**Parcel drone for island post**

**Who and why**
- A postal operator serves islands by boat. It needs an electric multirotor with a closed cargo box and a steadied camera, to fly small parcels over water.
- Crews handle it daily on quays and decks, often in a hurry.
- Volume: 100 a year.

**Load and flight**
- Payload 2 kg. A parcel of 240 × 220 × 100 mm goes in and out without tools.
- 27 minutes of hover with full payload.
- Full thrust at least 1.8 times the loaded weight, for gusts.
- Take-off mass at most 15 kg.

**Size**
- Works from a round pad 2 m across.
- Travels ready to deploy, rotors on, in a locker 700 × 700 mm and 650 mm high. No tools to deploy it.

**Landing**
- Takes twice its loaded weight, shared by both sides of the landing gear.
- Stands on a deck that slopes 10°.

**Camera**
- Looks 140° to each side, from 20° above level to straight down.
- Holds the picture level in a 30° bank.

**Use and safety**
- Battery changed in the field without tools.
- Motors can be stopped at the craft and by radio.
- Lights tell front from rear; the craft broadcasts its identity.

**Environment**
- Salt spray, rain, dew and strong sun. The parcel stays dry in rain.

**Maker**
- A small drone builder with machining, sheet-metal, printing and electronics benches. Its suppliers cover moulding, casting, composites, extrusion, forging, rubber, springs and surface finishing.

---

### What the flight asks
I budget 10 kg with battery, so 12 kg or 118 N with the parcel. Each of four rotors then holds 29 N in hover and must reach 53 N for the 1.8 reserve. I allow 1,500 W for loaded hover. Over 0.45 h that is 675 Wh.

A 12S pack of 20 Ah holds 44.4 × 20 = 888 Wh. A 15 Ah pack holds 666 Wh. It would save about 0.9 kg, yet the flight would still use some 90% of it, which leaves too little reserve. At 44.4 V hover draws over 30 A; half the voltage would double that in the supply's plugs and leads.

### Four large rotors
Power for a given lift falls as the rotor grows. With 500 mm rotors, hover would need 1,500 × 660/500 = 1,980 W, or about 890 Wh, the whole pack. I take 660 mm rotors with motors 550 mm from the centre. The swept circle is 1,760 mm.

Six 620 mm rotors would fill the 2 m pad and add about 1.5 kg. The extra mass cancels the larger disc area: power comes out some 4% higher. Six could survive a lost rotor and four cannot; I accept that for a lighter craft with fewer joints. Four therefore need a parachute that cuts the motors and opens by itself in flight, but stays locked while crews handle the craft; its weight, place and least height have to be worked out.

The front rotors hang under their arms and the rear ones stand on top. All four pods are the same piece, so the motor must take thrust both ways.

### Direct drive
Full thrust is 68 N at 4,150 rpm and takes 2.1 N·m. A motor of 110 rpm/V gives 0.087 N·m per ampere, so 25 A gives 2.2 N·m. Hover needs about 2.1 × 29/68 = 0.9 N·m against 1.3 rated. No gearbox is needed. The 8 mm shaft runs in two sealed stainless 698 bearings, preloaded by a wave spring so that either thrust direction is held. Each pod has its own 40 A controller, bonded to the metal.

### Arms that fold past their neighbours
Neighbouring fold pivots are only 250 mm apart, while each motor sits 373 mm from its pivot. Folded sideways at one level, the arms would collide. They fold down instead, by 65°; a quarter turn would put the pods into the case. With the blades laid back along the arms, the craft packs into about 615 mm square.

Full thrust bends the joint face by 68 × 0.351 = 24 N·m. A cross pin 30 mm from the pivot would carry 68 × 373/30 = 845 N through holes that need play. I use a union nut, M42 × 1.5, that draws the socket's face against the root's. Flight loads pass by the pivot, and eight turns by hand free the arm. Two friction washers hold the loose arm.

The 30 × 2 carbon tube sees 20.7 N·m at the socket's mouth. Its section modulus is 1,155 mm³, so the stress is 18 MPa.

### Two thin decks instead of one thick one
At the inner root bolts the moment is 68 × 0.4345 = 29.5 N·m. Two 1.9 mm plates of 6061, 39 mm apart, turn it into about 720 N of push and pull. Held together as one beam, they are in theory some 350 times as stiff in bending as a single 3.8 mm plate of the same weight. Six trussed webs join them. The battery stands on the lower plate and rises through a window in the upper. The hull takes no arm load: it hangs from the lower plate by eight screws and carries the camera, radio, contactor and power board.

### Legs, case and camera share the belly
Each leg is a 25 × 1 carbon tube, splayed 20°. Landing at twice the weight puts 118 N on each. At the socket's mouth that gives 16 N·m and 37 MPa. The splay also tips the socket, so two webs stand over each leg, 16 mm apart. The outer one is pressed with 118 × 164/16 = 1.2 kN.

A case under the hull's floor would take the place of the camera and radio. I hang it lower, from a bar clamped to both legs. The camera's axis, pointing straight down, then passes 40 mm ahead of the case door.

The case is 0.76 mm aluminium sheet, bent and riveted. Its mouth is 274 × 117 mm. The door closes a 5 mm foam seal down to 3.6 mm, and a tube frame inside keeps it flat. Two toggle latches hold it.

Three hollow-shaft motors turn the camera about axes that meet at the ball's centre. If 0.3 kg hangs 10 mm off an axis, it needs 0.03 N·m against 0.05 rated. Stops 3° past each range protect the leads.

### Making 100 a year
- **Hull, pod caps, camera brackets:** mostly printed in ASA, which stands sun. No tool is needed, but overhangs need supports, and the hull is filled and painted to seal its layers. The front ball shell is resin.
- **Canopy:** formed from ASA sheet over one tool, so its sides lean.
- **Decks and webs:** cut flat from 6061.
- **Arm joints, motor bases, bells:** turned, then milled. Pods, hubs and leg clamps are milled too. All are anodised.
- **Blades:** 800 a year must match in shape and weight, so they are moulded in glass-filled nylon, in two hands.
- **Bought:** carbon tubes, battery, motor cores, bearings, controllers, radios, latches and hinges.

### Power and leads
The pack feeds a 125 A fuse, a 200 A solid-state contactor and the power board; peak draw is 100 A. Each arm has its own 40 A fuse. Its supply pair and throttle lead run inside the tube and part at a keyed plug in the fold. The camera's fine wires run through the hollow shafts. A switch low in the tail opens the contactor.

### Assembly and service
The hull halves are glued and take the contactor, radio and camera. The lower deck goes in, then roots, webs and upper deck, then the leg sockets. The power board drops through the battery bay and lifts out the same way. Arms, legs, case and battery follow, and the blades go on last. Four ring screws open the canopy by hand, and two straps free the battery.

### Check against the brief
- **Payload and parcel:** met; 2 kg, and the mouth and 260 mm of depth clear the parcel.
- **27 minutes:** to be tested. At 12 kg it takes 76% of the pack, but the craft may come out heavier, as the mass line below shows.
- **Thrust:** 4 × 68 = 272 N, 2.3 times the weight, or 1.85 times at 15 kg; to be tested with the pack run down, when the motors turn more slowly. At 15 kg the 1.8 takes 66 N a rotor, so 4,100 rpm and 37 V, or 3.1 V a cell, before any loss. The losses in pack, leads and motors have to be worked out; if they leave too little, the motor needs more rpm/V.
- **Mass:** 12 kg budgeted. The metal decks and joints may bring it to 13.5 kg, still under 15 kg. Hover would then take about 1.8 kW and 91% of the pack, a reserve as thin as the one that ruled out the smaller pack. In that case a 25 Ah pack and a larger bay are needed: 80% of 1,110 Wh at 14.4 kg, or 85% at 15 kg. The 0.6 kg between must cover the parachute, larger bay, stop handle and stiffer frame; until their weights are added up, the 15 kg limit stays open.
- **Pad:** met, 1,760 mm.
- **Locker:** met as drawn, about 615 mm square and 578 mm high. Parachute and stop handle must still find room, with 72 mm of height left.
- **Landing load:** to be tested. On paper legs and webs hold even the 147 N a side that 15 kg would bring: 46 MPa in a leg, where rolled carbon tube bears 300 or more, and 1.5 kN on a web's two posts, 19 MPa against 240 for 6061-T6; the clamps, the decks' bending beside the webs and the printed case saddles are not worked out.
- **10° slope:** met. The feet bear to 198 mm fore and aft, so even a centre of mass at the canopy's top would allow 18°.
- **Camera travel:** met; 160° each side, 35° up, 90° down. Looking straight down, the case fills the picture from 10° behind the axis, and legs, antennas and case cut into the view aft. Above about 10° up, the front rotors cross the view to either side. Will the buyer accept these gaps?
- **Level picture in a 30° bank:** met, with 35° of roll looking ahead and 35° of upward tilt looking out to the low side, where the 25° that would do in level flight falls short. That view passes through a front rotor, which the buyer must judge too.
- **Tool-free deployment and battery change:** all goes by hand, so the battery change is met. For the arms it isn't shown that a hand-tight sleeve keeps the joint shut: full thrust needs at least 24/0.02 = 1.2 kN of draw, and the torque for that has to be worked out.
- **Stops, lights, identity:** radio stop (through the autopilot), lights (green ahead, red aft) and identity (a beacon in the telemetry radio) met; the stop at the craft missed. The tail switch lies only some 120 mm below the rear blades' level, so the radio stop comes first. The stop needs a handle behind the blade tips, some 520 mm aft of the tail, that folds in two for the locker, as the switch sits only 410 mm up. Reach, sealing and safety from knocks in flight have to be tried.
- **Dry parcel, salt, sun:** to be tested. Shielded motor bearings would rely on drains alone, and black steel screws would rust on pods, rotors and camera. So the bearings are sealed, and they and the screws are stainless. The weaker steel is strong enough at the blades: the bush takes a blade's pull, and full thrust pries at the M4 screw with about 34 × 210/14 = 510 N. Tightened to 2 kN, the screw would carry 2.5 kN even if all of that were added; in A2-70, with a button head, it holds 8.78 × 450 × 0.8 = 3.2 kN. The hull is vented, so salt air and dew reach the power board, which needs a coating. The heat under the canopy in strong sun is still to be worked out.

One more weak spot: I estimate a frame vibration near 48 Hz, and hover turns at about 46 a second. Every rotor must therefore be balanced. A chipped blade undoes that, so the frame's stiffness must change until a shake test finds it clear of hover at every weight, 42 to 51 turns a second.

Not yet in the model below, and holding up release: parachute, pack, stop handle, frame stiffness, board coating.

design.py (build123d, millimetres) builds the pieces and their assembly, and ends with product, the parts list, where each made piece names the folder of its shop programs. Its other words: bodies: what moves as one, the first standing still; joins: how the copies of a body hold; joints: a tree, each at 0 in the pose drawn; stops: copies that meet at the end of a range; cables: drawn only; order: each copy with the way it comes from, and how far; show: about six seconds of the product at work; carries: the load of its use; yearly: how many are made in a year; spec: the ratings, loads, sizes and flows of such a product; drives: what moves each axis; tools: tool points with their payload; balances: it walks, flies, swims or balances. Part 1 of 4:

FILE: design.py
"""CT-HV-5D-4 postal quadcopter: front rotors under the arms, rear rotors on top, ball camera and parcel case."""
import math
from functools import cache

from build123d import *


# ---- Layout. Arm pieces have x along the arm from the craft's centre; pod pieces x outward from the motor axis, z toward the propeller.
MOTOR_R, ARM_Z = 550, 467
CORNERS = ["front left", "front right", "rear right", "rear left"]
ARM_ANGLES = [-135, -45, 45, 135]
PROP_ANGLES = [128, 21, -42, 16]
FACING = [-1, -1, 1, 1]  # the front motors hang, the rear ones stand
SPIN = [1, -1, 1, -1]  # 1: anticlockwise from above
CLEAR = {2: 2.4, 2.5: 2.9, 3: 3.4, 4: 4.5}
PITCH = {2: 0.4, 2.5: 0.45, 3: 0.5, 4: 0.7}
INSERT_HOLE, CLINCH_HOLE, RIVET_HOLE, PEG_HOLE = {3: 4, 4: 5}, {3: 4.2, 4: 5.4}, 3.2, 3.2

HULL_WALL, HULL_FLOOR, HULL_SHOULDER, HULL_TOP = 1.6, 369, 436, 494
BELLY_ROWS = [(HULL_FLOOR, 45, 184, 52), (382, 57, 197, 66), (399, 57.5, 197.5, 74), (434, 58, 198.5, 86), (468, 59, 200, 96), (497, 62, 200, 100)]  # z, nose half width, half length, half beam
WING_ROWS = [(HULL_SHOULDER, 62, 126, 121, 74), (446, 66, 134, 128, 83), (498, 66, 134, 128, 83)]  # z, two corners of an octagon
STUB_END = 163
STUB_ROWS = [(112, 42, 30.5, 12), (150, 30, 28.5, 14), (STUB_END, 27, 25, 22)]  # x, half width, depth under the arm's axis, corner radius
RIM = [(62, 200), (75.5, 163), (85, 126.5), (96.5, 134.5), (134.5, 96.5), (128, 85)]  # a quarter of the top outline
UPSTAND = 5
LAP, LAP_ROOT, LAP_GLUE = 12, 4, 0.15  # the nose's lip locates the tail and carries the glue
VENT_D, VENT_PITCH, VENT_ROWS = 4, 13, [(7, 378.5, 193.5), (6, 372.5, 187.5)]  # count, z, y
FLANK_VENT, FLANK_VENT_D = (75, -126.5, 452), 5  # one each side of the nose
HULL_BOSS, END_BOSS, BOSS_W, PAD_TOP = (112, 47), (51, 160), 10.4, HULL_FLOOR + 4  # eight screws hang the hull on the lower plate
FLOOR_RIBS, RIB_H = (-172, -143), 9  # over the camera's mount
GROMMET_AT, GROMMET_LEAN, GROMMET_HOLE = (79.4, -70, 424), 18, 13
SWITCH_AT, SWITCH_D, SWITCH_PITCH, SWITCH_PAD = (0, 198.5, 410), 10, 0.75, (22, 3)  # stop switch, low in the tail, 120 under the rear blades

# ---- Canopy
CANOPY_WALL, LIP_TOP, CANOPY_SCREW_R = 1.2, 502, 155
CANOPY_WASHER, WASHER_SQUEEZE = (9, 3, 1), 0.15  # rubber, bonded on: it keeps out spray, and holds the screw captive by its waist
CANOPY_SCREW, CANOPY_INSERT_Z = (14, 7, 12), 496.5  # head, waist and length of a screw that fingers turn by its folding ring
CANOPY_LEDGE = [(150, 5), (159, 18), (STUB_END - 2, 18)]  # along and across the arm: a block ties each boss into the stub's end
DOME_ROWS = [(-197, 58, 56, 499, 500), (-165, 71, 67, 509, 529), (-130, 83, 77, 520, 553), (-95, 108, 100, 531, 569), (-60, 124, 114, 539, 576), (-20, 125, 115, 541, 578),
             (20, 125, 115, 541, 577), (60, 124, 114, 539, 573), (95, 108, 100, 532, 565), (130, 83, 77, 521, 550), (165, 71, 67, 509, 527), (197, 58, 56, 499, 500)]  # y, foot, crease, its z, ridge
ROOF = [(0.9, 0.02), (0.75, 0.09), (0.54, 0.4), (0.33, 0.68), (0.12, 0.92)]  # shares of the crease's width and of the rise

# ---- Frame, here aluminium
PLATE_T, FRAME_GAP = 1.9, 39
DECK_Z, UPPER_Z = ARM_Z - FRAME_GAP / 2, ARM_Z + FRAME_GAP / 2
LOWER_OUTLINE = [(52, 174), (68, 118), (92, 118), (118, 92), (117, 70)]
UPPER_OUTLINE, UPPER_NOSE = [(24, 152), (60, 126), (92, 118), (118, 92), (116, 40)], -133
STANDOFF_D, STANDOFF_THREAD, STANDOFF_AT = 6, 8, (31, 124)
WEB_T, WEB_BOLT, WEB_BAR, WEB_TAB, END_WEB_Y = 6.35, 27, 2.5, (10, 1.7), 100  # trussed webs join the plates over each leg and at both ends of the battery
FRAME_PIN, PIN_PROUD = (3, 8), 1.6  # dowels in the lower plate, for the arm roots and the leg sockets
HARNESS_SLOT, CABLE_WINDOW, MAIN_WINDOW = (46, 106), (26, 20, 5), (44, 20, 8)  # place; length, width and corner radius
SMALL_HOLE = 12  # takes a grommet
HATCH = (100, 156, 8)  # the power board lifts out through the battery's bay
VOLTS = 44.4
BATTERY, PAD_T, STRAP_Y, STRAP_W = (136, 182, 80), 2, 52, 20
AUTOPILOT, AUTOPILOT_Y, AUTOPILOT_WINDOW = (84, 44, 15), -152, (60, 24, 5)
GNSS_Y, LINK_X, FUSE_Y, CONTACTOR_Y, MODULE_PITCH = -126, 99, 160, 132, 30
GNSS_SPACER = (7, CLEAR[3], 29)  # lifts the antenna above the battery
BOARD, BOARD_Z, BOARD_HOLES, BOARD_HOLE = (84, 148, 1.6), 381.1, (36, 68), 3.2  # its bosses end on a whole layer of the hull
ARM_PLUG, ARM_FUSE, SIGNAL_PLUG, MAIN_PLUG, SOCKET_H = (26, 57), (26, 48.5), (36, 38), (0, 59), 9
LINK, GNSS, FUSE, CONTACTOR, XT60, MAIN_BODY = (30, 48, 11), (50, 50, 15), (56, 22, 18), (44, 48, 20), (16, 8.2, 24), (30, 16, 26)
XT60_PINS, MAIN_PINS = (7.2, 4.5), (16, 8.2)  # pitch and hole of the standard XT60, and of the main plug's 8 mm contacts
SERVICE_PLUGS = {"autopilot": (0, -68), "second supply": (-6, -58), "camera": (-36, -15), "radio": (-36, 4), "video": (36, -15), "compass": (36, 4), "contactor": (23, 68), "battery": (-23, 68)}

# ---- Folding arm
TUBE_D, TUBE_WALL, TUBE_FIT = 30, 2, 0.08
ROOT_START, ROOT_END, ROOT_W, ROOT_POST, ROOT_BORE = 112, 148, 36, 7, 22
ROOT_BOLTS = [(x, y) for x in (ROOT_START + ROOT_POST / 2, ROOT_END - ROOT_POST / 2) for y in (-14, 14)]
ROOT_PINS, KEYWAY = (116, 143), (3.05, 1.8)  # the root slides out along both dowels and stops on the inner one
COLLAR_D, COLLAR_START, COLLAR_GROOVES, ROOT_NECK_D = 42, 160, (165, 169.5), 36
ROOT_HOLLOW, FORK_START, FORK_END, FORK_R, FORK_FLOOR = (150, 166, 29), 164, 186, 17.5, -3.5
SPLIT, FOLD_X, FOLD_Z, FOLD_ANGLE, TONGUE_W, HEEL, FOLD_RELIEF = 199, 177, -11, 65, 12, 6.5, 1.8
# The pivot's screw draws the pin's head, two fibre washers and the tongue against the far cheek; it is set so that their friction bears the unlocked arm.
PIVOT_D, PIVOT_HEAD, PIVOT_FIT, EYE_D, PIVOT_THREAD, FOLD_SEAT, PIVOT_SEAT_D = 6, (10, 6), 0.04, 6.1, 8, 12, 9.4
FRICTION_WASHER, PIVOT_SPRING = (12, 6.2, 1), (9, 4.3, 1)  # outside, bore, thickness
CHEEK, FORK_PLAY, FORK_FLARE = TONGUE_W / 2 + FRICTION_WASHER[2], 0.2, 1
# The sleeve is a union nut: it screws on to the root, M42 x 1.5, and its shoulder draws the socket's face against the root's, so flight loads pass by the pivot.
LOCK_PITCH, LOCK_TRAVEL, LOCK_RELIEF, LOCK_END, LOCK_SHOULDER, SLEEVE_BORE = 1.5, 12, 4, 201, 232, 40.4
SLEEVE_RING, RING_GROOVE = (37, 1.5), (228, 230)  # a greased O-ring, squeezed 20%, whose drag keeps the sleeve from shaking loose; it passes clear under the thread's crests
RING_BORE, RING_LEAD_X, RING_LEAD_ANGLE = 39.4, 214, 18  # the ring enters its bore by a cone, whose edges are tumbled round, and stays in it over the sleeve's whole travel
RING_LEAD_L = (SLEEVE_BORE - RING_BORE) / 2 / math.tan(math.radians(RING_LEAD_ANGLE))
SLEEVE_D, SLEEVE_START, SLEEVE_END, FLUTES, FLUTE_D, FLUTE_DEPTH, FLUTE_START = 46, 188, 238, 8, 19.05, 1.4, 205
SOCKET_D, SOCKET_END, TUBE_START, SOCKET_PIN_X, WAIST, WAIST_D = 34, 245, 201, 217, (203, 226.5), 33
FOLD_PLUG_D, FOLD_PLUG_Z, FOLD_PLUG = 13.5, 3.5, (185, 209)  # the harness parts at the fold
LAND_R, RING_LAND_R, TONGUE_START = SLEEVE_BORE / 2 - 0.05, RING_BORE / 2 - 0.05, FOLD_X - HEEL - 1
ROOT_OUTSIDE = [(26, ROOT_START), (26, ROOT_END), (COLLAR_D / 2, ROOT_END), (COLLAR_D / 2, SPLIT - 1), (COLLAR_D / 2 - 1, SPLIT)]
ROOT_GROOVES = [(ROOT_END, COLLAR_START, ROOT_NECK_D), (SLEEVE_START - LOCK_RELIEF, SLEEVE_START, COLLAR_D - 2.2)] + [(x, x + 2, COLLAR_D - 2) for x in COLLAR_GROOVES]  # from, to, diameter
ROOT_MOUTH = [(FORK_R + 0.3, SPLIT), (FORK_R, SPLIT - 0.3), (FORK_R, FORK_END)]
PIVOT_OUTSIDE = [((PIVOT_D - PIVOT_FIT) / 2 - 0.5, 0.5 - FOLD_SEAT), ((PIVOT_D - PIVOT_FIT) / 2, 1.3 - FOLD_SEAT), ((PIVOT_D - PIVOT_FIT) / 2, CHEEK), ((PIVOT_HEAD[0] - PIVOT_FIT) / 2 - 0.3, CHEEK),
                 ((PIVOT_HEAD[0] - PIVOT_FIT) / 2, CHEEK + 0.3), ((PIVOT_HEAD[0] - PIVOT_FIT) / 2, CHEEK + PIVOT_HEAD[1])]
SOCKET_OUTSIDE = [(COLLAR_D / 2, TONGUE_START), (COLLAR_D / 2, SLEEVE_START - 1), (LAND_R, SLEEVE_START - 1), (LAND_R, WAIST[0]), (RING_LAND_R, WAIST[0]),
                  (RING_LAND_R, LOCK_SHOULDER - 0.5), (RING_LAND_R - 0.5, LOCK_SHOULDER), (SOCKET_D / 2, LOCK_SHOULDER), (SOCKET_D / 2, SOCKET_END - 0.7), (SOCKET_D / 2 - 0.7, SOCKET_END)]
SOCKET_INSIDE = [(TUBE_D / 2 + 0.4, SOCKET_END), ((TUBE_D + TUBE_FIT) / 2, SOCKET_END - 0.6), ((TUBE_D + TUBE_FIT) / 2, TUBE_START)]
SLEEVE_OUTSIDE = [(SLEEVE_D / 2 - 0.5, SLEEVE_START), (SLEEVE_D / 2, SLEEVE_START + 0.5), (SLEEVE_D / 2, SLEEVE_END - 5), (SLEEVE_D / 2 - 3, SLEEVE_END)]
SLEEVE_INSIDE = [(COLLAR_D / 2 + 0.3, SLEEVE_START), (COLLAR_D / 2, SLEEVE_START + 0.3), (COLLAR_D / 2, LOCK_END), (SLEEVE_BORE / 2, LOCK_END), (SLEEVE_BORE / 2, RING_LEAD_X),
                 (RING_BORE / 2, RING_LEAD_X + RING_LEAD_L), (RING_BORE / 2, LOCK_SHOULDER), (SOCKET_D / 2 + 0.6, LOCK_SHOULDER), (SOCKET_D / 2 + 0.1, LOCK_SHOULDER + 0.5), (SOCKET_D / 2 + 0.1, SLEEVE_END)]

# ---- Pod
POD_START, POD_END, POD_W, POD_BACK, POD_SEAT, POD_ROUND = -109, 28, 40, -17.5, 14, 8
BARREL_D, BAND_D, BANDS, PEG_BACK, TUBE_STOP, POD_BORE = 33.5, 45, [(-102, -94), (-89, -81), (-75, -66)], -19, -57, TUBE_D - 2 * TUBE_WALL
POD_CONE, SEAT_START = (-54, -30), -44
POD_OUTSIDE = [(BARREL_D / 2 - 0.7, POD_START), (BARREL_D / 2, POD_START + 2), (BARREL_D / 2, BANDS[0][0]), (BAND_D / 2, BANDS[0][0]), (BAND_D / 2, BANDS[2][1]), (BARREL_D / 2, BANDS[2][1]), (BARREL_D / 2, POD_CONE[0]), (25, POD_CONE[1]), (25, POD_END)]
POD_GROOVES = [(a, b, BARREL_D + 0.5) for (_, a), (b, _) in zip(BANDS, BANDS[1:])]
POD_INSIDE = [(TUBE_D / 2 + 0.3, POD_START), ((TUBE_D + TUBE_FIT) / 2, POD_START + 0.5), ((TUBE_D + TUBE_FIT) / 2, TUBE_STOP), (POD_BORE / 2, TUBE_STOP)]
PINCH_SCREWS, PINCH_SEAT, PEG_X = [(sum(b) / 2, y) for b in BANDS[:2] for y in (-18.4, 18.4)], -6, sum(BANDS[2]) / 2
SLIT_W, SLIT_SAW, SLIT_Y, SLIT_END, PINCH_SEAT_D = 1, 40, 33, -90, 5.56
MOTOR_SCREWS, CHANNEL_L, CHANNEL_Y, CHANNEL_FLOOR = [(x, y) for x in (-19, 19) for y in (-16.8, 16.8)], 16, 13.4, 10
ESC, ESC_X, POD_FLOOR, POCKET_START, POCKET_W, BAY_FLOOR, NOTCH_FLOOR = (46, 20, 13), -12, -15.5, -39, 24.6, -11.5, -10
CAP_SCREWS, CAP_START, CAP_TIP, CAP_RIM = [(22.5, -5.5), (22.5, 5.5)], 15, -28, 16.4
SKIRT_OUTSIDE = [(4, 42, 19.5), (12.6, 40, 40), (15.2, 42, 42), (CAP_RIM, 42, 42)]  # z, half length, half width: the cap's skirt blends the pod into the motor; a bead of sealant along the pod's sides steadies it
SKIRT_INSIDE = [(5.6, 40, 19), (13.4, 38.3, 38.3), (CAP_RIM + 0.6, 41.9, 41.9)]
LENS, LENS_Z, LAMP_BOARD, LAMP_X, LED_PITCH, LAMP_PADS = (11, 29, 3), -5, (18, 32, 1), 33.4, 13, 3.6
LAMP_FLOOR, DRAIN_D, DRAIN_AT = LENS_Z - LAMP_BOARD[1] / 2, 4, (CAP_SCREWS[0][0], 0)  # a standing pod and its lamp drain through the cap; the drain lies level, so it catches no rain on a hanging pod

# ---- Motor, 8 mm stack, 24 slots and 28 poles
MOTOR_D, BASE_TOP, BASE_WEB, STATOR_Z, STATOR_H, STATOR_D, STATOR_BORE = 84, 23.5, 15.6, 27, 8, 74, 24
SHAFT_D, SHAFT_THREAD, BEARING_D, BEARING_RING, BEARING_H, BEARING_Z = 8, 8, 19, 11.5, 6, (15, 31)  # bearing 698
TUBE_TOP, MOTOR_SEAT_D = BEARING_Z[1] + BEARING_H, (BEARING_D + 0.02, BEARING_D - 0.01)  # the upper bearing is a light press; the lower slides in wet retaining compound
PRELOAD_SPRING = (18.6, 16, 1.5)  # outside, bore, fitted height: it sets the lower bearing to 80 N of preload, whatever the spacer's length, before the compound cures
BELL_START, BELL_FLOOR, BELL_TOP, BOSS_D, BOSS_TOP, PILOT_D = 24.2, 39, 41, 31, 48, 12
BASE_OUTSIDE = [(MOTOR_D / 2 - 3.5, POD_SEAT), (MOTOR_D / 2, POD_SEAT + 3.5), (MOTOR_D / 2, BASE_TOP), (13.5, BASE_TOP), (13.5, STATOR_Z), (STATOR_BORE / 2 - 0.02, STATOR_Z), (STATOR_BORE / 2 - 0.02, TUBE_TOP - 0.5), (STATOR_BORE / 2 - 0.5, TUBE_TOP)]
BASE_SEATS = [[(BEARING_D / 2 + 0.4, mouth), (d / 2, mouth + 0.4 * way), (d / 2, floor), (8.25, floor)]
              for d, mouth, floor, way in zip(MOTOR_SEAT_D, (POD_SEAT, TUBE_TOP), (BEARING_Z[0] + BEARING_H + PRELOAD_SPRING[2], BEARING_Z[1]), (1, -1))]
BASE_BOSS_TOP, BASE_STEP, LEAD_X, LEAD_HOLE, INLET = 21, 18.2, -28, 9, (33, 56)
BELL_OUTSIDE = [(MOTOR_D / 2, BELL_START), (MOTOR_D / 2, BELL_TOP - 1.5), (MOTOR_D / 2 - 1.5, BELL_TOP), (BOSS_D / 2, BELL_TOP), (BOSS_D / 2, BOSS_TOP - 0.5), (BOSS_D / 2 - 0.5, BOSS_TOP)]
MAGNET_D, MAGNET_BORE = 82, 79
BELL_INSIDE = [(MAGNET_D / 2 + 0.25, BELL_START), (MAGNET_D / 2, BELL_START + 0.5), (MAGNET_D / 2, TUBE_TOP), (MAGNET_BORE / 2, TUBE_TOP), (MAGNET_BORE / 2, BELL_FLOOR), (SHAFT_D / 2 + 0.3, BELL_FLOOR), (SHAFT_D / 2 - 0.015, BELL_FLOOR + 0.3), (SHAFT_D / 2 - 0.015, BOSS_TOP)]
BELL_WINDOWS, WINDOW_D, WINDOW_R, FAN_H = 6, 20, 27.5, 6
SHAFT_OUTSIDE = [(SHAFT_D / 2 - 0.4, BEARING_Z[0] + 0.4), (SHAFT_D / 2, BEARING_Z[0] + 0.8), (SHAFT_D / 2, BOSS_TOP), (PILOT_D / 2 - 0.02, BOSS_TOP), (PILOT_D / 2 - 0.02, BOSS_TOP + 2.5), (PILOT_D / 2 - 0.5, BOSS_TOP + 3)]
RINGS = {"spacer": (11.2, 8.1, BEARING_Z[1] - BEARING_Z[0] - BEARING_H), "washer": (11.2, 8.1, BELL_FLOOR - TUBE_TOP), "collar": (11.2, 4.3, 2)}  # outside, bore, length

# Blades are weighed and paired within 0.05 g, and each rotor is balanced in its bearings.
HUB_TOP, HUB_PCD, HUB_SEAT, BLADE_PIVOT, BLADE_ROOT_W, BLADE_ROOT_T, POST_D = 56, 23, 52, 19, 17, 8, 8
# A blade pulls 1260 N at full speed. It turns on a steel bush that is let into hub and clamp plate, and its screw is tightened on that bush.
BUSH_D, BUSH_SPIGOT, BUSH_BORE, BUSH_FIT, BUSH_SEAT = 8, 5.5, 4.2, 0.03, HUB_TOP - 1.5
BLADE_WASHER, BLADE_SPRING = (14, 8.2, 0.8), (14, 8.4, 0.7)  # outside, bore, fitted height: a shim under the blade, and over it a wave spring whose 60 N hold it folded
BLADE_Z = HUB_TOP + BLADE_WASHER[2] + BLADE_ROOT_T / 2
CLAMP_Z = BLADE_Z + BLADE_ROOT_T / 2 + BLADE_SPRING[2]
BUSH_OUTSIDE = [((BUSH_D - BUSH_FIT) / 2 - 0.3, BUSH_SEAT), ((BUSH_D - BUSH_FIT) / 2, BUSH_SEAT + 0.3), ((BUSH_D - BUSH_FIT) / 2, CLAMP_Z), ((BUSH_SPIGOT - BUSH_FIT) / 2, CLAMP_Z),
                ((BUSH_SPIGOT - BUSH_FIT) / 2, CLAMP_Z + 1.4), ((BUSH_SPIGOT - BUSH_FIT) / 2 - 0.2, CLAMP_Z + 1.7)]
BLADE_BACK, BLADE_RIM_T, BLADE_BEVEL = -8.2, 6, 35  # the eye has a flat for the gate, and is bevelled down to the neck's thickness
BLADE_HOLE, HUB_SEAT_D, POST_TOP = BUSH_D + 0.2, 6, CLAMP_Z - 0.2
BLADE_FOLD = round(135 - math.degrees(math.asin((BLADE_ROOT_W + POST_D) / 2 / math.hypot(BLADE_PIVOT, BLADE_PIVOT))), 1)  # where the neck meets the hub's post
BLADE_NECK = [(0, 8.2, -8.2, 6.4, 0, 0), (8, 8.2, -8.2, BLADE_RIM_T + 0.2, 0, 0), (24, BLADE_ROOT_W / 2, -BLADE_ROOT_W / 2, 4.5, 0, 0)]  # solid, and tapered from the eye into the aerofoil
BLADE_ROWS = [*BLADE_NECK, (35, 10, -11, 4.4, 0.3, 6), (52, 15, -21, 4.2, 1, 15), (75, 20, -32, 4.1, 2.2, 17), (105, 21, -33, 3.9, 3.8, 15), (140, 19, -31, 3.5, 5.4, 13), (180, 16, -28, 3.1, 6.6, 11.5),
              (220, 13, -24, 2.6, 7, 10), (255, 9.5, -21, 2.2, 6.6, 9), (282, 5, -19, 1.8, 5.6, 8.5), (300, -1, -18, 1.5, 4.2, 8), (311, -10, -17, 1.2, 2.8, 8)]  # x, leading y, trailing y, thickness, rise, pitch angle

# ---- Landing gear
LEG_WALL, COMPASS, COMPASS_AT = 1, (22.8, 16), 90  # the compass lies low in the right leg, 370 from the battery and its currents
LEG_D, LEG_SPLAY, SKID_D, SKID_X, SKID_L, FOOT_D, FOOT_L, FOOT_DEPTH = 25, 20, 20, 255, 410, 38, 38, 30
SKID_Z, FOOT_BORE = FOOT_D / 2, [(SKID_D / 2 + 0.8, 0), (SKID_D / 2 - 0.1, 1.5), (SKID_D / 2 - 0.4, FOOT_DEPTH)]
LEG_TOP = (DECK_Z - PLATE_T - SKID_Z) / math.cos(math.radians(LEG_SPLAY))  # from the skid's axis to the lower plate, along the leg
CUP_D, CUP_WEDGE, CUP_FLOOR, CUP_END, CUP_FLANGE, CUP_SCREWS = 29.5, 10.5, 12, 55, (30, 62), [(x, y) for x in (-9, 7) for y in (-WEB_BOLT, WEB_BOLT)]
CUP_PINS, CUP_NOTCH = [(-1, y) for y in (-WEB_BOLT, WEB_BOLT)], (7, 5)  # the notch lets the compass's lead out
LEG_OPENING, OPENING_LAND = (CUP_FLANGE[0] + 4, CUP_FLANGE[1] + 1.2), ((80, 124), (434.5, 437.8))  # in the hull; x and z of a level cut that leaves its slanted edges blunt
CUP_PEG, TEE_PEG = -28, 24  # screws cross both ends of the leg and keep the skids parallel
TEE_TOP, TEE_FLOOR, TEE_BLOCK, TEE_L, TEE_SLEEVE = 42, 11.5, 14, 66, 24.5
CUP_BORE, LEAD_IN, CUP_FLAT = 22, 0.5, CUP_D / 2 + 0.25
EAR_W, EAR_OUT, EAR_H, EAR_SCREW, EAR_ROUND = 11, 24, 12, 19.5, 5
EAR_SLIT, EAR_SAW, EAR_SAW_AT = 1.5, 50, (30, 2)  # width, saw, its centre from the axis and from the mouth

# ---- Carrier and case
BAR, BAR_HALF, BAR_BOLTS = (30, 25, 1.2), 160, [(x, y) for x in (-135, 135) for y in (-7, 7)]
CLAMP_AT, CLAMP_D, CLAMP_L, CLAMP_EAR, CLAMP_SCREWS = 197, 38, 24, 5, [(y, z) for y in (-23, 23) for z in (-6.5, 6.5)]
CASE_W, CASE_BOTTOM, CASE_TOP, CASE_FRONT, CASE_BACK, CASE_T, CASE_R, FLANGE = 300, 46, 189, -130.5, 135, 0.76, 3.2, 18
CASE_H, CASE_MID = CASE_TOP - CASE_BOTTOM, (CASE_TOP + CASE_BOTTOM) / 2
PAN_R, PAN_NOTCH, MOUTH_BORDER = 1, 6, 12
SEAM_Z, SEAM_YS, END_ZS, END_XS, RIVET_IN = CASE_BOTTOM + 11, (-95, 2, 99), (82, 168), (-100, 100), 11
DOOR_Y, DOOR_T, SEAL_T, LEAF_T = -135, 0.91, 5, 2  # the shut door squeezes its seal, of the softest closed-cell EPDM (ASTM D1056 2A0), by 28%
RAIL, RAIL_L, RAIL_Z = (8, 1), 266, 50  # side and wall of a tube frame that keeps the door flat against its seal
STILE_L, STILE_X = 2 * RAIL_Z - RAIL[0], (RAIL_L - RAIL[0]) / 2
HINGE_X, HINGE_W, HINGE_Y, HINGE_Z, KNUCKLE_D, HINGE_RIVETS, DOOR_ANGLE = 105, 36, DOOR_Y - 1, CASE_BOTTOM - 3, 7, [(-11, 59), (11, 59), (0, 76)], 90
LATCH_X, LATCH_W, LATCH_RIVETS, KEEPER_RIVETS, KEEPER_TOP, KEEPER_LEAN = 111, 18, (146, 157), (-4.5, 4.5), 206, 10
LEVER_AT, LOOP_AT, CATCH_AT, LOOP_WIRE, LOOP_W, LEVER_END = (-141, 177), (-142, 167.5), (-136.2, CASE_TOP + LEAF_T + 1.25), 2.5, 25, 122  # y, z
LATCH_DRAW = 0.7  # the free loop is this much shorter than it sits: the lever springs loop and keeper, and so draws the door on to its seal

# ---- Camera; its pieces have their origin at the ball's centre
BALL_AT, BALL_R, BALL_FLAT, BALL_WALL, BALL_SPLIT, BALL_FACE, BALL_SEAM = (0, -175, 268), 44.5, 39.5, 1.8, -17, -39, 25
BALL_SCREWS = [(x, z) for x in (-31.5, 31.5) for z in (-19, 19)]
LENS_BARREL = 30
ZOOM, ZOOM_BACK, ZOOM_SCREWS = (36, 38, 50), 24, (-10, 10)
GIMBAL_D, GIMBAL_BASE_D, GIMBAL_H, GIMBAL_BORE, GIMBAL_PCD = 35, 30, 17, 5, (20, 16)  # size 2806, with its encoder in the base
GIMBAL_POCKET, GIMBAL_BOSS = GIMBAL_D + 1.4, GIMBAL_D + 4.6
POCKET_LIP, POCKET_NOTCH = (21, 1.6), (18, 2)  # width and depth: where the ball's seam crosses the tilt motor's pocket, both walls end blunt
TILT_BEARING, TILT_SEAT_D = (9, 4, 4), 8.97  # bearing 684, pressed into the plastic
TILT_PIN = (3.97, 10)  # it slides through yoke and bearing by hand and is bonded in both with epoxy, so no pressing force passes through the balls
YOKE_IN, YOKE_LEFT, YOKE_RIGHT, YOKE_BACK, YOKE_H, YOKE_DISCS = 40.3, 47, 44.5, 52, 22, (39, 25)
NECK_W, NECK_Z, PAN_TOP, PAN_EARS, MOUNT_Z = 20, (46, 50), 71, (60.5, 62.5), 77
DAMPERS, DAMPER_D, DAMPER_NECK, MOUNT_POSTS = [(x, y) for x in (-29, 29) for y in (-22, 22)], 15, 7, [(x, y) for x in (-32.5, 32.5) for y in (-3, 38)]
CONTROL_BOX, CONTROL_SCREWS = (46, 62, 19), (-24, 24)
POST_L = HULL_FLOOR - BALL_AT[2] - MOUNT_Z
PAN_RANGE, ROLL_RANGE, TILT_RANGE, OVERRUN = 160, 35, (-35, 90), 3  # stops just past each range keep the unpowered camera from winding up its leads
PAN_LUG, PAN_POST = (22, 12, 3), (GIMBAL_BOSS / 2 + 0.5, 26)  # the housing's lug: radius, angle and height; the radii of the arm's post
ROLL_LUG = (8, YOKE_BACK - 4, 23)  # half width, front and top
TILT_LUG, TILT_LUG_AT, TILT_GROOVE, LUG_PLAY = ((7, 10), 30, 2.2), 60, 2, 0.5  # the ball's lug: radii, angle and height; its angle under the lens; the groove's depth

# ---- Radio under the belly, antennas
RADIO, RADIO_AT, RADIO_SCREWS = (118, 72, 55), (0, 26, 302), [(x, y) for x in (-20, 20) for y in (18, 48)]
RADIO_SPACER = (8, CLEAR[3], HULL_FLOOR - RADIO_AT[2] - RADIO[2])
SMA_D, SMA_PITCH, SMA_JACK, SMA_NUT = 6.35, 0.706, 7, (1, 10)  # SMA, 1/4-36: the radio's jacks have the outside thread, each antenna a free nut
RADIO_STEP = (10, 16)  # room for the stub antennas' nuts
ROD_AT, ROD_LENGTHS = (94, -54), (190, 149)
JACK_PAD, JACK_NUT = (18, 3.6), 2  # the hull is thicker under each jack
PADDLE_AT, PADDLE_KNEE, PADDLE_LEANS, STUB_AT = (32, 313), 98, (4, 14), (-2, 318)

BASE = (Align.CENTER, Align.CENTER, Align.MIN)
CUT = Mode.SUBTRACT


def sind(a):
    return math.sin(math.radians(a))


def cosd(a):
    return math.cos(math.radians(a))


def quad(x, y):
    return [(-x, -y), (x, -y), (x, y), (-x, y)]


def circle_of(d, count, start=0):
    return [(d / 2 * cosd(start + 360 * k / count), d / 2 * sind(start + 360 * k / count)) for k in range(count)]


def all_round(quarter):
    """A whole outline, anticlockwise, from the corners of one quarter listed from nose to beam."""
    right = [(x, -y) for x, y in quarter] + quarter[::-1]
    return right + [(-x, y) for x, y in right[::-1]]


def outline(points, plane=Plane.XY, r=0, inset=0):
    with BuildSketch(plane) as shape:
        Polygon(*points, align=None)
        if inset:
            offset(amount=-inset, kind=Kind.INTERSECTION)
        if r:
            fillet(shape.vertices(), r)
    return shape.sketch


def prism(points, plane, start, end, r=0, inset=0, mode=Mode.ADD):
    extrude(outline(points, plane.offset(start), r, inset), end - start, dir=plane.z_dir, mode=mode)


def turned(points, axis=Axis.Z, mode=Mode.ADD):
    """Revolves (radius, length) points about the axis, closed along it."""
    closed = [(0, points[0][1])] * bool(points[0][0]) + list(points) + [(0, points[-1][1])] * bool(points[-1][0])
    section = outline(closed, Plane.XZ) if axis == Axis.Z else outline([(a, r) for r, a in closed] if axis == Axis.X else closed)
    revolve(section, axis, mode=mode)


def rod(at, along, d, length, mode=Mode.ADD):
    """A cylinder from a point, or one from each of a list of points."""
    with Locations(*[Plane(p, z_dir=along) for p in (at if isinstance(at, list) else [at])]):
        Cylinder(d / 2, length, align=BASE, mode=mode)


def hole(at, along, d, depth):
    rod(at, along, d, depth, CUT)


def lead_in(at, along, d):
    """A 45 degree chamfer at a bore's mouth."""
    with Locations(Plane(at, z_dir=along)):
        Cone(d / 2 + LEAD_IN, d / 2 - LEAD_IN, 2 * LEAD_IN, align=BASE, mode=CUT)


def block(x, y, z, r=0, mode=Mode.ADD):
    """A box between three pairs of limits, with rounded upright corners."""
    prism([(x[0], y[0]), (x[1], y[0]), (x[1], y[1]), (x[0], y[1])], Plane.XY, *sorted(z), r, mode=mode)


def sector(plane, radii, start, end, height, mode=Mode.ADD):
    """A part of a ring that stands on a plane, between two angles."""
    with BuildSketch(plane) as section:
        Circle(radii[1])
        Circle(radii[0], mode=CUT)
        Polygon((0, 0), *[(2 * radii[1] * cosd(a), 2 * radii[1] * sind(a)) for a in (start, (start + end) / 2, end)], align=None, mode=Mode.INTERSECT)
    extrude(section.sketch, height, dir=plane.z_dir, mode=mode)


def level(points, z):
    return [(x, y, z) for x, y in points]


def both(v):
    return (-v, v)


def tapped(at, along, d, depth):
    """A blind thread, drilled three pitches deeper with a 118 degree point."""
    core, drilled = d - PITCH[d], depth + 3 * PITCH[d]
    hole(at, along, d, depth)
    hole(at, along, core, drilled)
    with Locations(Plane(at, z_dir=along).offset(drilled)):
        Cone(core / 2, 0, 0.3 * core, align=BASE, mode=CUT)


PX, NX, PY, NY, PZ, NZ = (1, 0, 0), (-1, 0, 0), (0, 1, 0), (0, -1, 0), (0, 0, 1), (0, 0, -1)
SIDE = Plane(origin=(0, 0, 0), x_dir=PX, z_dir=NY)  # sketches in x and z; its offsets run toward -y
ARMS = [Pos(0, 0, ARM_Z) * Rot(0, 0, a) for a in ARM_ANGLES]
LEGS = [Pos(s * SKID_X, 0, SKID_Z) * Rot(0, -s * LEG_SPLAY, 0) for s in (-1, 1)]
LEG_X = SKID_X - LEG_TOP * sind(LEG_SPLAY)  # where a leg's axis meets the lower plate
GROMMETS = [Plane((s * GROMMET_AT[0], *GROMMET_AT[1:]), z_dir=(s * cosd(GROMMET_LEAN), -0.09, -sind(GROMMET_LEAN))) for s in (-1, 1)]
ROOT_HOLES = [tuple((arm * Pos(x, y)).position)[:2] for arm in ARMS for x, y in ROOT_BOLTS]
STANDOFF_HOLES, HULL_HOLES, END_WEB_HOLES = quad(*STANDOFF_AT), quad(*HULL_BOSS) + quad(*END_BOSS), quad(WEB_BOLT, END_WEB_Y)
CUP_HOLES = [(s * (LEG_X + x), y) for s in (-1, 1) for x, y in CUP_SCREWS]
PIN_HOLES = [tuple((arm * Pos(x, 0)).position)[:2] for arm in ARMS for x in ROOT_PINS] + [(s * (LEG_X + x), y) for s in (-1, 1) for x, y in CUP_PINS]
WEBS = [Pos(x, 0) * Rot(0, 0, 90) for x, y in CUP_HOLES if y > 0] + [Pos(0, y) for y in both(END_WEB_Y)]
CANOPY_HOLES = circle_of(2 * CANOPY_SCREW_R, 4, ARM_ANGLES[0])
GNSS_HOLES, LINK_HOLES = [(x, GNSS_Y) for x in both(MODULE_PITCH / 2)], [(x, y) for x in both(LINK_X) for y in both(MODULE_PITCH / 2)]
CONTACTOR_HOLES = [(x, CONTACTOR_Y) for x in both(MODULE_PITCH / 2)]
CAMERA_HOLES = [(x, y + BALL_AT[1]) for x, y in MOUNT_POSTS]
ROD_HOLES = [(x, ROD_AT[1]) for x in both(ROD_AT[0])]
LOWER_WINDOWS, UPPER_WINDOWS = quad(*HARNESS_SLOT) + [(0, AUTOPILOT_Y + 35)], [(x, -HARNESS_SLOT[1] - 2) for x in both(HARNESS_SLOT[0])]
MAIN_WINDOW_AT = (0, FUSE_Y - 26)
FUSE_HOLES = [(x, FUSE_Y) for x in both(MODULE_PITCH / 2)]


# ---------------------------------------------------------------- Hull and canopy
def belly_section(z, nose, length, beam, inset):
    nose, length, beam = nose - inset, length - inset, beam - inset
    with BuildSketch(Plane.XY.offset(z)) as section:
        with BuildLine():
            Line((-nose, -length), (nose, -length))
            ThreePointArc((nose, -length), (beam, 0), (nose, length))
            Line((nose, length), (-nose, length))
            ThreePointArc((-nose, length), (-beam, 0), (-nose, -length))
        make_face()
        fillet(section.vertices(), max(6 - inset, 2))
    return section.sketch


def stub_section(x, half, depth, r, inset):
    with BuildSketch(Plane.YZ.offset(x)) as section:
        Polygon((inset - half, inset - depth), (half - inset, inset - depth), (half - inset, 33), (inset - half, 33), align=None)
        fillet(section.vertices().group_by(Axis.Y)[0], r - inset)
    return section.sketch


@cache
def belly(inset):
    with BuildPart() as form:
        loft([belly_section(z + inset * (1 if k == 0 else 0.4), *row, inset * (0.4 if k == 0 else 1)) for k, (z, *row) in enumerate(BELLY_ROWS)], ruled=True)
    return form.part


@cache
def hull_form(inset):
    """The hull as one solid: belly with nose and tail, the wide deck, four flaring arm stubs."""
    with BuildPart() as stub:
        loft([stub_section(x - inset * (x == STUB_END), *row, inset) for x, *row in STUB_ROWS], ruled=True)
    with BuildPart() as form:
        add(belly(inset))
        loft([outline(all_round([(a, b), (c, d)]), Plane.XY.offset(z + inset * (1 if k == 0 else 0.4)), 12 - inset, inset * (0.5 if k == 0 else 1)) for k, (z, a, b, c, d) in enumerate(WING_ROWS)], ruled=True)
        with Locations(*ARMS):
            add(stub.part)
        split(bisect_by=Plane.XY.offset(HULL_TOP - inset), keep=Keep.BOTTOM)
    return form.part


@cache
def hull_shell():
    floor = HULL_FLOOR + HULL_WALL
    with BuildPart() as brackets:  # from the walls to the lower plate's ends
        for x, y in quad(*END_BOSS):
            side = math.copysign(1, x)
            prism([(x, DECK_Z - 2), (x + side * 25, DECK_Z - 2), (x + side * 25, HULL_SHOULDER - 22), (x, HULL_SHOULDER + 1)], SIDE, -y - 1.5, -y + 1.5)
        for y in FLOOR_RIBS:
            block(both(70), (y - HULL_WALL / 2, y + HULL_WALL / 2), (HULL_FLOOR, floor + RIB_H))
        add(belly(HULL_WALL / 2), mode=Mode.INTERSECT)
    with BuildPart() as ledge:
        prism([(x, -y) for x, y in CANOPY_LEDGE] + CANOPY_LEDGE[::-1], Plane.XY, UPPER_Z + 3, HULL_TOP + UPSTAND - 0.2)
        block((CANOPY_LEDGE[1][0], STUB_END - 1), both(CANOPY_LEDGE[1][1]), (UPPER_Z + 3, HULL_TOP - 1))
    with BuildPart() as shell:
        add(hull_form(0))
        prism(all_round(RIM), Plane.XY, HULL_TOP, HULL_TOP + UPSTAND, 3, inset=2)
        add(hull_form(HULL_WALL), mode=CUT)
        prism(all_round(RIM), Plane.XY, HULL_TOP - 4, LIP_TOP, 2.5, inset=2 + HULL_WALL, mode=CUT)
        add(brackets.part)
        with Locations(*[Rot(0, 0, a) for a in ARM_ANGLES]):
            add(ledge.part)
        with Locations(*[arm * Pos(STUB_END - 1, 0) * Rot(0, 90, 0) for arm in ARMS]):
            Cylinder(COLLAR_D / 2 + 0.5, 6, mode=CUT)
        for points, foot, top in ((HULL_HOLES, HULL_SHOULDER + 1, DECK_Z - 2), (quad(*BOARD_HOLES), floor - 0.6, BOARD_Z)):
            rod(level(points, foot), PZ, BOSS_W, top - foot)  # bosses for heat-set inserts
            hole(level(points, top), NZ, INSERT_HOLE[3], 7)
        rod(level(CANOPY_HOLES, UPPER_Z + 3), PZ, BOSS_W, LIP_TOP - CANOPY_WALL - UPPER_Z - 3)
        hole(level(CANOPY_HOLES, UPPER_Z + 3), PZ, INSERT_HOLE[4], 15)
        hole(level(CANOPY_HOLES, CANOPY_INSERT_Z), PZ, INSERT_HOLE[4] + 1, 10)
        with Locations(*[leg * Pos(0, 0, LEG_TOP - 16) for leg in LEGS]):  # openings for the leg sockets
            Box(*LEG_OPENING, 36, mode=CUT)
        for s in (-1, 1):
            block([s * x for x in OPENING_LAND[0]], both(LEG_OPENING[1] / 2), OPENING_LAND[1], mode=CUT)
        for s in (-1, 1):
            hole([((k - (count - 1) / 2) * VENT_PITCH, s * (y + 2), z - 2) for count, z, y in VENT_ROWS for k in range(count)], (0, -s, 1), VENT_D, 7)
    return shell.part


def hull_lap(outside, start, end):
    """A band inside the belly and inside the deck's two flanks, between two values of y."""
    flank = WING_ROWS[-1][3]
    with BuildPart() as band:
        add(belly(outside))
        add(belly(2 * HULL_WALL + LAP_GLUE), mode=CUT)
        block(both(100), (start, end), (HULL_FLOOR, HULL_SHOULDER - 14), mode=Mode.INTERSECT)
        for s in (-1, 1):
            block(sorted(s * (flank - inset) for inset in (outside, 2 * HULL_WALL + LAP_GLUE)), (start, end), (DECK_Z + 1, HULL_TOP - 3))
    return band.part


def make_hull_nose():
    with BuildPart() as nose:
        add(hull_shell())
        split(bisect_by=Plane.XZ, keep=Keep.TOP)
        add(hull_lap(HULL_WALL / 2, -LAP_ROOT, 0))
        add(hull_lap(HULL_WALL + LAP_GLUE, 0, LAP))
        rod(level(CAMERA_HOLES, HULL_FLOOR + 1), PZ, 9, PAD_TOP - HULL_FLOOR - 1)
        hole(level(CAMERA_HOLES, HULL_FLOOR), PZ, CLEAR[3], 5)
        with Locations(*GROMMETS):
            Cylinder(GROMMET_HOLE / 2, 10, mode=CUT)
        for s in (-1, 1):
            with Locations(Plane((s * FLANK_VENT[0], *FLANK_VENT[1:]), z_dir=(s * 0.8, -1, 0))):
                Cylinder(FLANK_VENT_D / 2, 8, mode=CUT)
        rod(level(ROD_HOLES, HULL_SHOULDER + 1), PZ, JACK_PAD[0], JACK_PAD[1] - 1)
        hole(level(ROD_HOLES, HULL_SHOULDER), PZ, 6.8, JACK_PAD[1])
    return nose.part


def make_hull_tail():
    with BuildPart() as tail:
        add(hull_shell())
        split(bisect_by=Plane.XZ, keep=Keep.BOTTOM)
        rod(level(RADIO_SCREWS + CONTACTOR_HOLES, HULL_FLOOR + 1), PZ, 9, PAD_TOP - HULL_FLOOR - 1)
        hole(level(RADIO_SCREWS + CONTACTOR_HOLES, HULL_FLOOR), PZ, CLEAR[3], 5)
        rod(SWITCH_AT, NY, *SWITCH_PAD)
        hole(SWITCH_AT, NY, SWITCH_D + 0.4, 5)
    return tail.part


def dome_points(k):
    """Half a section of the dome, from its foot over the crease to the ridge."""
    _, foot, crease, crease_z, ridge = DOME_ROWS[k]
    z0 = HULL_TOP + 2
    knee = min(4, (crease_z - z0) / 2)
    roof = [(crease * a, crease_z + (ridge - crease_z) * b) for a, b in ROOF]
    return [Vector(p) for p in [(foot, z0), (crease + knee * (foot - crease) / (crease_z - z0), crease_z - knee), (crease - 2.5, crease_z - 0.15 * knee), *roof, (0, ridge)]]


def dome_section(k, inset):
    before, after = max(k - 1, 0), min(k + 1, len(DOME_ROWS) - 1)
    outer, half = dome_points(k), []
    runs = [(b - a).normalized() for a, b in zip(outer, outer[1:])]
    headings = [runs[0], runs[0], *(a + b for a, b in zip(runs[1:], runs[2:])), Vector(NX)]
    for point, heading, a, b in zip(outer, headings, dome_points(before), dome_points(after)):
        inward = Vector(-heading.Y, heading.X).normalized()
        half.append(point + inward * inset * math.hypot(1, (b - a).dot(inward) / (DOME_ROWS[after][0] - DOME_ROWS[before][0])))
    spots = half + [Vector(-p.X, p.Y) for p in half[-2::-1]]
    with BuildSketch(SIDE.offset(-DOME_ROWS[k][0])) as section:
        with BuildLine():
            Polyline(spots[-2], spots[-1], spots[0], spots[1])
            steps = [0, 5, 14, 31, 58, 84, 110, 125]
            add(Edge.make_spline(spots[1:-1], parameters=steps + [250 - s for s in steps[-2::-1]]))
        make_face()
    return section.sketch


def lip_section(z, inset):
    with BuildSketch(Plane.XY.offset(z)) as section:
        add(outline(all_round(RIM), r=4))
        offset(amount=-inset)
    return section.sketch


@cache
def canopy_form(inset):
    with BuildPart() as form:
        loft([lip_section(z, inset + lean) for z, lean in ((HULL_TOP + 0.4 - 4 * inset, -0.5 - 0.25 * inset), (LIP_TOP - 1.5 - inset / 2, -0.1), (LIP_TOP - inset, 1.2 - inset / 2))], ruled=True)
        loft([dome_section(k, inset) for k in range(len(DOME_ROWS))])
    return form.part


def make_canopy():
    with BuildPart() as canopy:
        add(canopy_form(0))
        add(canopy_form(CANOPY_WALL), mode=CUT)
        hole(level(CANOPY_HOLES, LIP_TOP + 1), NZ, CLEAR[4], 4)
    return canopy.part


# ---------------------------------------------------------------- Frame
def tab_slots():
    with BuildSketch() as slots:
        with Locations(*WEBS):
            RectangleRounded(WEB_TAB[0] + 0.3, WEB_T + 0.3, 0.3)
    return slots.sketch


def make_lower_plate():
    with BuildPart() as plate:
        with BuildSketch():
            add(outline(all_round(LOWER_OUTLINE), r=6))
            for points, d in ((ROOT_HOLES + END_WEB_HOLES, CLINCH_HOLE[3]), (STANDOFF_HOLES + CUP_HOLES + FUSE_HOLES + HULL_HOLES, CLEAR[3]), (PIN_HOLES, FRAME_PIN[0]), (ROD_HOLES, 11)):
                with Locations(*points):
                    Circle(d / 2, mode=CUT)
            with Locations(*LOWER_WINDOWS):
                RectangleRounded(*CABLE_WINDOW, mode=CUT)
            with Locations(*quad(BATTERY[0] / 2 + 1.5, STRAP_Y)):
                SlotOverall(STRAP_W + 5, 3.5, rotation=90, mode=CUT)
            RectangleRounded(*HATCH, mode=CUT)
            add(tab_slots(), mode=CUT)
            with Locations(MAIN_WINDOW_AT):
                RectangleRounded(*MAIN_WINDOW, mode=CUT)
            with Locations((0, AUTOPILOT_Y)):
                RectangleRounded(*AUTOPILOT_WINDOW, mode=CUT)
        extrude(amount=PLATE_T)
    return plate.part


def make_upper_plate():
    with BuildPart() as plate:
        with BuildSketch():
            add(outline(all_round(UPPER_OUTLINE), r=6))
            split(bisect_by=Plane.XZ.offset(-UPPER_NOSE), keep=Keep.BOTTOM)
            RectangleRounded(BATTERY[0] + 8, BATTERY[1] + 2, 14, mode=CUT)
            with Locations(*ROOT_HOLES, *STANDOFF_HOLES, *CUP_HOLES, *END_WEB_HOLES, *GNSS_HOLES, *LINK_HOLES):
                Circle(CLEAR[3] / 2, mode=CUT)
            add(tab_slots(), mode=CUT)
            with Locations(*ROD_HOLES, *UPPER_WINDOWS):
                Circle(SMALL_HOLE / 2, mode=CUT)
            with Locations(MAIN_WINDOW_AT):
                RectangleRounded(*MAIN_WINDOW, mode=CUT)
        extrude(amount=PLATE_T)
    return plate.part


def web_outline():
    """Two posts for the bolts, two chords and a vee of struts, with a tab for each plate."""
    x, y, (tab, proud) = WEB_BOLT - WEB_T / 2, FRAME_GAP / 2 - WEB_BAR, WEB_TAB
    with BuildSketch() as web:
        Rectangle(2 * WEB_BOLT + WEB_T, FRAME_GAP)
        Rectangle(tab, FRAME_GAP + 2 * proud)
        chamfer([v for v in web.vertices() if abs(v.Y) > FRAME_GAP / 2 + 1], 0.6)
        for corners in ([(-x, y), (0, -y), (x, y)], [(-x, y), (-x, -y), (0, -y)], [(x, y), (0, -y), (x, -y)]):
            add(outline(corners, r=1.5, inset=0.01 + WEB_BAR / 2), mode=CUT)
    return web.sketch


def make_frame_web():
    with BuildPart() as web:
        extrude(web_outline(), WEB_T / 2, both=True)
        hole([(x, -FRAME_GAP / 2, 0) for x in both(WEB_BOLT)], PY, CLEAR[3], FRAME_GAP)
    return web.part


def standoff(length):
    with BuildPart() as post:
        turned([(STANDOFF_D / 2 - 0.3, 0), (STANDOFF_D / 2, 0.3), (STANDOFF_D / 2, length - 0.3), (STANDOFF_D / 2 - 0.3, length)])
        tapped((0, 0, 0), PZ, 3, STANDOFF_THREAD)
        tapped((0, 0, length), NZ, 3, STANDOFF_THREAD)
    return post.part


def make_frame_standoff():
    return standoff(FRAME_GAP)


def make_camera_standoff():
    return standoff(POST_L)


def make_battery_pad():
    with BuildPart() as pad:
        with BuildSketch():
            RectangleRounded(BATTERY[0] - 4, BATTERY[1] - 6, 10)
            RectangleRounded(*HATCH, mode=CUT)
        extrude(amount=PAD_T)
    return pad.part


def make_autopilot_pad():
    with BuildPart() as pad:
        block(both(AUTOPILOT[0] / 2 - 2), both(AUTOPILOT[1] / 2 - 2), (0, PAD_T), 4)
        block(both(AUTOPILOT_WINDOW[0] / 2), both(AUTOPILOT_WINDOW[1] / 2), (0, PAD_T), AUTOPILOT_WINDOW[2], CUT)
    return pad.part


def make_power_board():
    with BuildPart() as board:
        block(both(BOARD[0] / 2), both(BOARD[1] / 2), (0, BOARD[2]))
        hole(level(quad(*BOARD_HOLES), 0), PZ, BOARD_HOLE, BOARD[2])
        for plugs, (pitch, d) in ((quad(*ARM_PLUG), XT60_PINS), ([MAIN_PLUG], MAIN_PINS)):
            hole([(x + side, y, 0) for x, y in plugs for side in both(pitch / 2)], PZ, d, BOARD[2])
    return board.part


# ---------------------------------------------------------------- Arm
def groove(start, end, d):
    """A turned groove round the x axis."""
    revolve(outline([(start, d / 2), (end, d / 2), (end, d), (start, d)]), Axis.X, mode=CUT)

def make_arm_root():
    under, near, (hollow_start, hollow_end, hollow_d) = -FRAME_GAP / 2, CHEEK + FORK_PLAY, ROOT_HOLLOW
    with BuildPart() as root:
        turned(ROOT_OUTSIDE, Axis.X)
        for row in ROOT_GROOVES:
            groove(*row)
        hole((ROOT_START, 0, 0), PX, ROOT_BORE, hollow_end - ROOT_START)
        hole((hollow_start, 0, 0), PX, hollow_d, hollow_end - hollow_start)
        turned(ROOT_MOUTH, Axis.X, CUT)
        with BuildSketch(Plane.YZ.offset(ROOT_START)):
            Circle(30)
            Rectangle(ROOT_W, FRAME_GAP, mode=CUT)
        extrude(amount=ROOT_END - ROOT_START, mode=CUT)
        block((ROOT_END, SPLIT), both(20), (-30, under), mode=CUT)  # a flat to slide in over the lower plate
        with BuildSketch(Plane.XY.offset(under)):
            SlotCenterPoint(((ROOT_PINS[0] + FOLD_X) / 2, 0), (ROOT_PINS[0], 0), KEYWAY[0])
        extrude(amount=KEYWAY[1], mode=CUT)
        with BuildSketch(SIDE):  # the harness enters by this window
            with Locations(((ROOT_START + ROOT_END) / 2, 0)):
                RectangleRounded(ROOT_END - ROOT_START - 2 * ROOT_POST, FRAME_GAP - 5, 5)
        extrude(amount=ROOT_W, both=True, mode=CUT)
        with BuildSketch(Plane.YZ.offset(FORK_START)) as room:  # the harness passes over the pivot
            Circle(FORK_R - 0.2)
            split(bisect_by=Plane.XZ.offset(-FORK_FLOOR), keep=Keep.BOTTOM)
            fillet(room.vertices(), 6)
        extrude(amount=FORK_END - FORK_START, mode=CUT)
        mouth = [(FORK_END - 2, 0), (FORK_END, FORK_FLARE), (SPLIT, FORK_FLARE)]  # the tongue's slot has a flared mouth; its end stops the fold
        prism([(FOLD_X - HEEL, -CHEEK), *[(x, -CHEEK - w) for x, w in mouth], *[(x, near + w) for x, w in mouth[::-1]], (FOLD_X - HEEL, near)], Plane.XY, -30, FORK_FLOOR + 1, mode=CUT)
        block((SPLIT - FOLD_RELIEF, SPLIT), both(25), (-30, FOLD_Z + 1), mode=CUT)  # the socket's rim swings through here
        hole(level(ROOT_BOLTS, under), PZ, CLEAR[3], FRAME_GAP)
        hole((FOLD_X, 0, FOLD_Z), PY, PIVOT_HEAD[0], COLLAR_D)
        hole((FOLD_X, 0, FOLD_Z), NY, PIVOT_D, COLLAR_D)
        hole((FOLD_X, -FOLD_SEAT, FOLD_Z), NY, PIVOT_SEAT_D, COLLAR_D)
    return root.part


def make_pivot_pin():
    with BuildPart() as pin:
        turned(PIVOT_OUTSIDE)
        tapped((0, 0, PIVOT_OUTSIDE[0][1]), PZ, 4, PIVOT_THREAD)
    return pin.part


def tongue_side():
    """The tongue seen along the pivot: a round eye, and a heel that meets the slot's end when the arm is folded."""
    heel = Vector(-cosd(FOLD_ANGLE), -sind(FOLD_ANGLE)) * HEEL + Vector(FOLD_X, FOLD_Z)
    toe = heel + Vector(sind(FOLD_ANGLE), -cosd(FOLD_ANGLE)) * 12
    with BuildSketch(SIDE) as side:
        with BuildLine():
            eye = ThreePointArc((FOLD_X, FOLD_Z + HEEL - 0.2), (FOLD_X - HEEL + 0.3, FOLD_Z), heel)
            Polyline(heel, toe, (SPLIT + 1, toe.Y), (SPLIT + 1, FOLD_Z + HEEL - 0.2), eye @ 0)
        make_face()
    return side.sketch


def make_arm_socket():
    with BuildPart() as waste:
        block((TONGUE_START, SPLIT), both(25), both(25))
        extrude(tongue_side(), TONGUE_W / 2, both=True, mode=CUT)
    with BuildPart() as socket:
        turned(SOCKET_OUTSIDE, Axis.X)
        groove(*WAIST, WAIST_D)
        groove(*RING_GROOVE, SLEEVE_RING[0])
        turned(SOCKET_INSIDE, Axis.X, CUT)
        add(waste.part, mode=CUT)
        hole((FOLD_X, -TONGUE_W, FOLD_Z), PY, EYE_D, 2 * TONGUE_W)
        hole((SPLIT, 0, FOLD_PLUG_Z), PX, FOLD_PLUG_D, TUBE_START - SPLIT)
        hole((SOCKET_PIN_X, 0, -SOCKET_D / 2), PZ, 3, SOCKET_D)
        lead_in((SOCKET_PIN_X, 0, WAIST_D / 2), NZ, 3)
    return socket.part


def make_lock_sleeve():
    with BuildPart() as sleeve:
        turned(SLEEVE_OUTSIDE, Axis.X)
        turned(SLEEVE_INSIDE, Axis.X, CUT)
        with BuildSketch(Plane.YZ.offset(FLUTE_START)):
            with PolarLocations(SLEEVE_D / 2 - FLUTE_DEPTH + FLUTE_D / 2, FLUTES, 180 / FLUTES):
                Circle(FLUTE_D / 2)
        extrude(amount=SLEEVE_END, mode=CUT)
    return sleeve.part


def tube(d, wall, start, end, axis):
    with BuildPart() as stock:
        rod(axis.direction * start, axis.direction, d, end - start)
        hole(axis.direction * start, axis.direction, d - 2 * wall, end - start)
    return stock.part


def make_arm_tube():
    with BuildPart() as arm:
        add(tube(TUBE_D, TUBE_WALL, TUBE_START, MOTOR_R + TUBE_STOP, Axis.X))
        hole([(x, 0, -TUBE_D) for x in (SOCKET_PIN_X, MOTOR_R + PEG_X)], PZ, PEG_HOLE, 2 * TUBE_D)
    return arm.part


# ---------------------------------------------------------------- Pod and motor
def make_pod_body():
    with BuildPart() as waste:  # all outside the box section, whose far edges are rounded
        block((POD_CONE[0], POD_END), both(30), both(30))
        with BuildSketch(Plane.YZ.offset(POD_CONE[0])) as section:
            Rectangle(POD_W, -2 * POD_BACK)
            fillet(section.vertices().group_by(Axis.Y)[0], POD_ROUND)
        extrude(amount=POD_END - POD_CONE[0], mode=CUT)
    with BuildPart() as pod:
        turned(POD_OUTSIDE, Axis.X)
        for row in POD_GROOVES:
            groove(*row)
        turned(POD_INSIDE + [(POD_BORE / 2, POCKET_START + 5)], Axis.X, CUT)
        add(waste.part, mode=CUT)
        block((POD_START, POD_CONE[0]), both(30), (-POD_BACK, 30), mode=CUT)
        block((POD_START, BANDS[2][0] - 1), both(30), (-30, POD_BACK), mode=CUT)
        block((BANDS[2][0] - 1, POD_CONE[0]), both(30), (-30, PEG_BACK), mode=CUT)
        block((SEAT_START, POD_END), both(30), (POD_SEAT, 30), mode=CUT)
        for x, y in MOTOR_SCREWS:  # channels for the motor's screws
            block((x - CHANNEL_L / 2, x + CHANNEL_L / 2), (math.copysign(CHANNEL_Y, y), math.copysign(35, y)), (-30, CHANNEL_FLOOR), 4.2, CUT)
            hole((x, y, CHANNEL_FLOOR), PZ, CLEAR[3], 5)
        with BuildSketch(Plane.XY.offset(POD_FLOOR)):  # the speed controller's pocket
            with Locations(((POCKET_START + POD_END - 2) / 2, 0)):
                RectangleRounded(POD_END - 2 - POCKET_START, POCKET_W, 4.2)
        extrude(amount=40, mode=CUT)
        block(both(9.5), both(POD_W / 2 - 1.5), (BAY_FLOOR, 30), 4.2, CUT)
        block((POCKET_START, MOTOR_SCREWS[0][0] - CHANNEL_L / 2 - 1), both(POD_W / 2 - 4), (BAY_FLOOR, 30), 4.2, CUT)
        block((POD_END - 10, POD_END + 10), both(4.5), (NOTCH_FLOOR, 30), mode=CUT)
        with BuildSketch(Plane.XY.offset(-SLIT_W / 2)):
            with Locations(*[(SLIT_END - 20, y) for y in both(SLIT_Y)]):
                SlotCenterToCenter(40, SLIT_SAW)
        extrude(amount=SLIT_W, mode=CUT)
        for x, y in PINCH_SCREWS:
            with BuildSketch(Plane.XY.offset(PINCH_SEAT)):
                SlotCenterPoint((x, 1.5 * y), (x, y), PINCH_SEAT_D)
            extrude(amount=-20, mode=CUT)
            hole((x, y, PINCH_SEAT), PZ, CLEAR[2.5], -PINCH_SEAT)
            hole((x, y, 0), PZ, 2.5, 20)
        hole((PEG_X, 0, PEG_BACK), PZ, 3, 6)
        for x, y in CAP_SCREWS + [DRAIN_AT]:
            hole((x, y, POD_BACK), PZ, CLEAR[3], 4)
    return pod.part


def oval(z, half_length, half_width):
    with BuildSketch(Plane.XY.offset(z)) as section:
        Ellipse(half_length, half_width)
    return section.sketch


def air_inlets(z, width):
    radius, arc = INLET
    with BuildSketch(Plane.XY.offset(z)) as slots:
        for a in (90, 270):
            SlotArc(CenterArc((0, 0), radius, a - arc / 2, arc, mode=Mode.PRIVATE), width)
    return slots.sketch
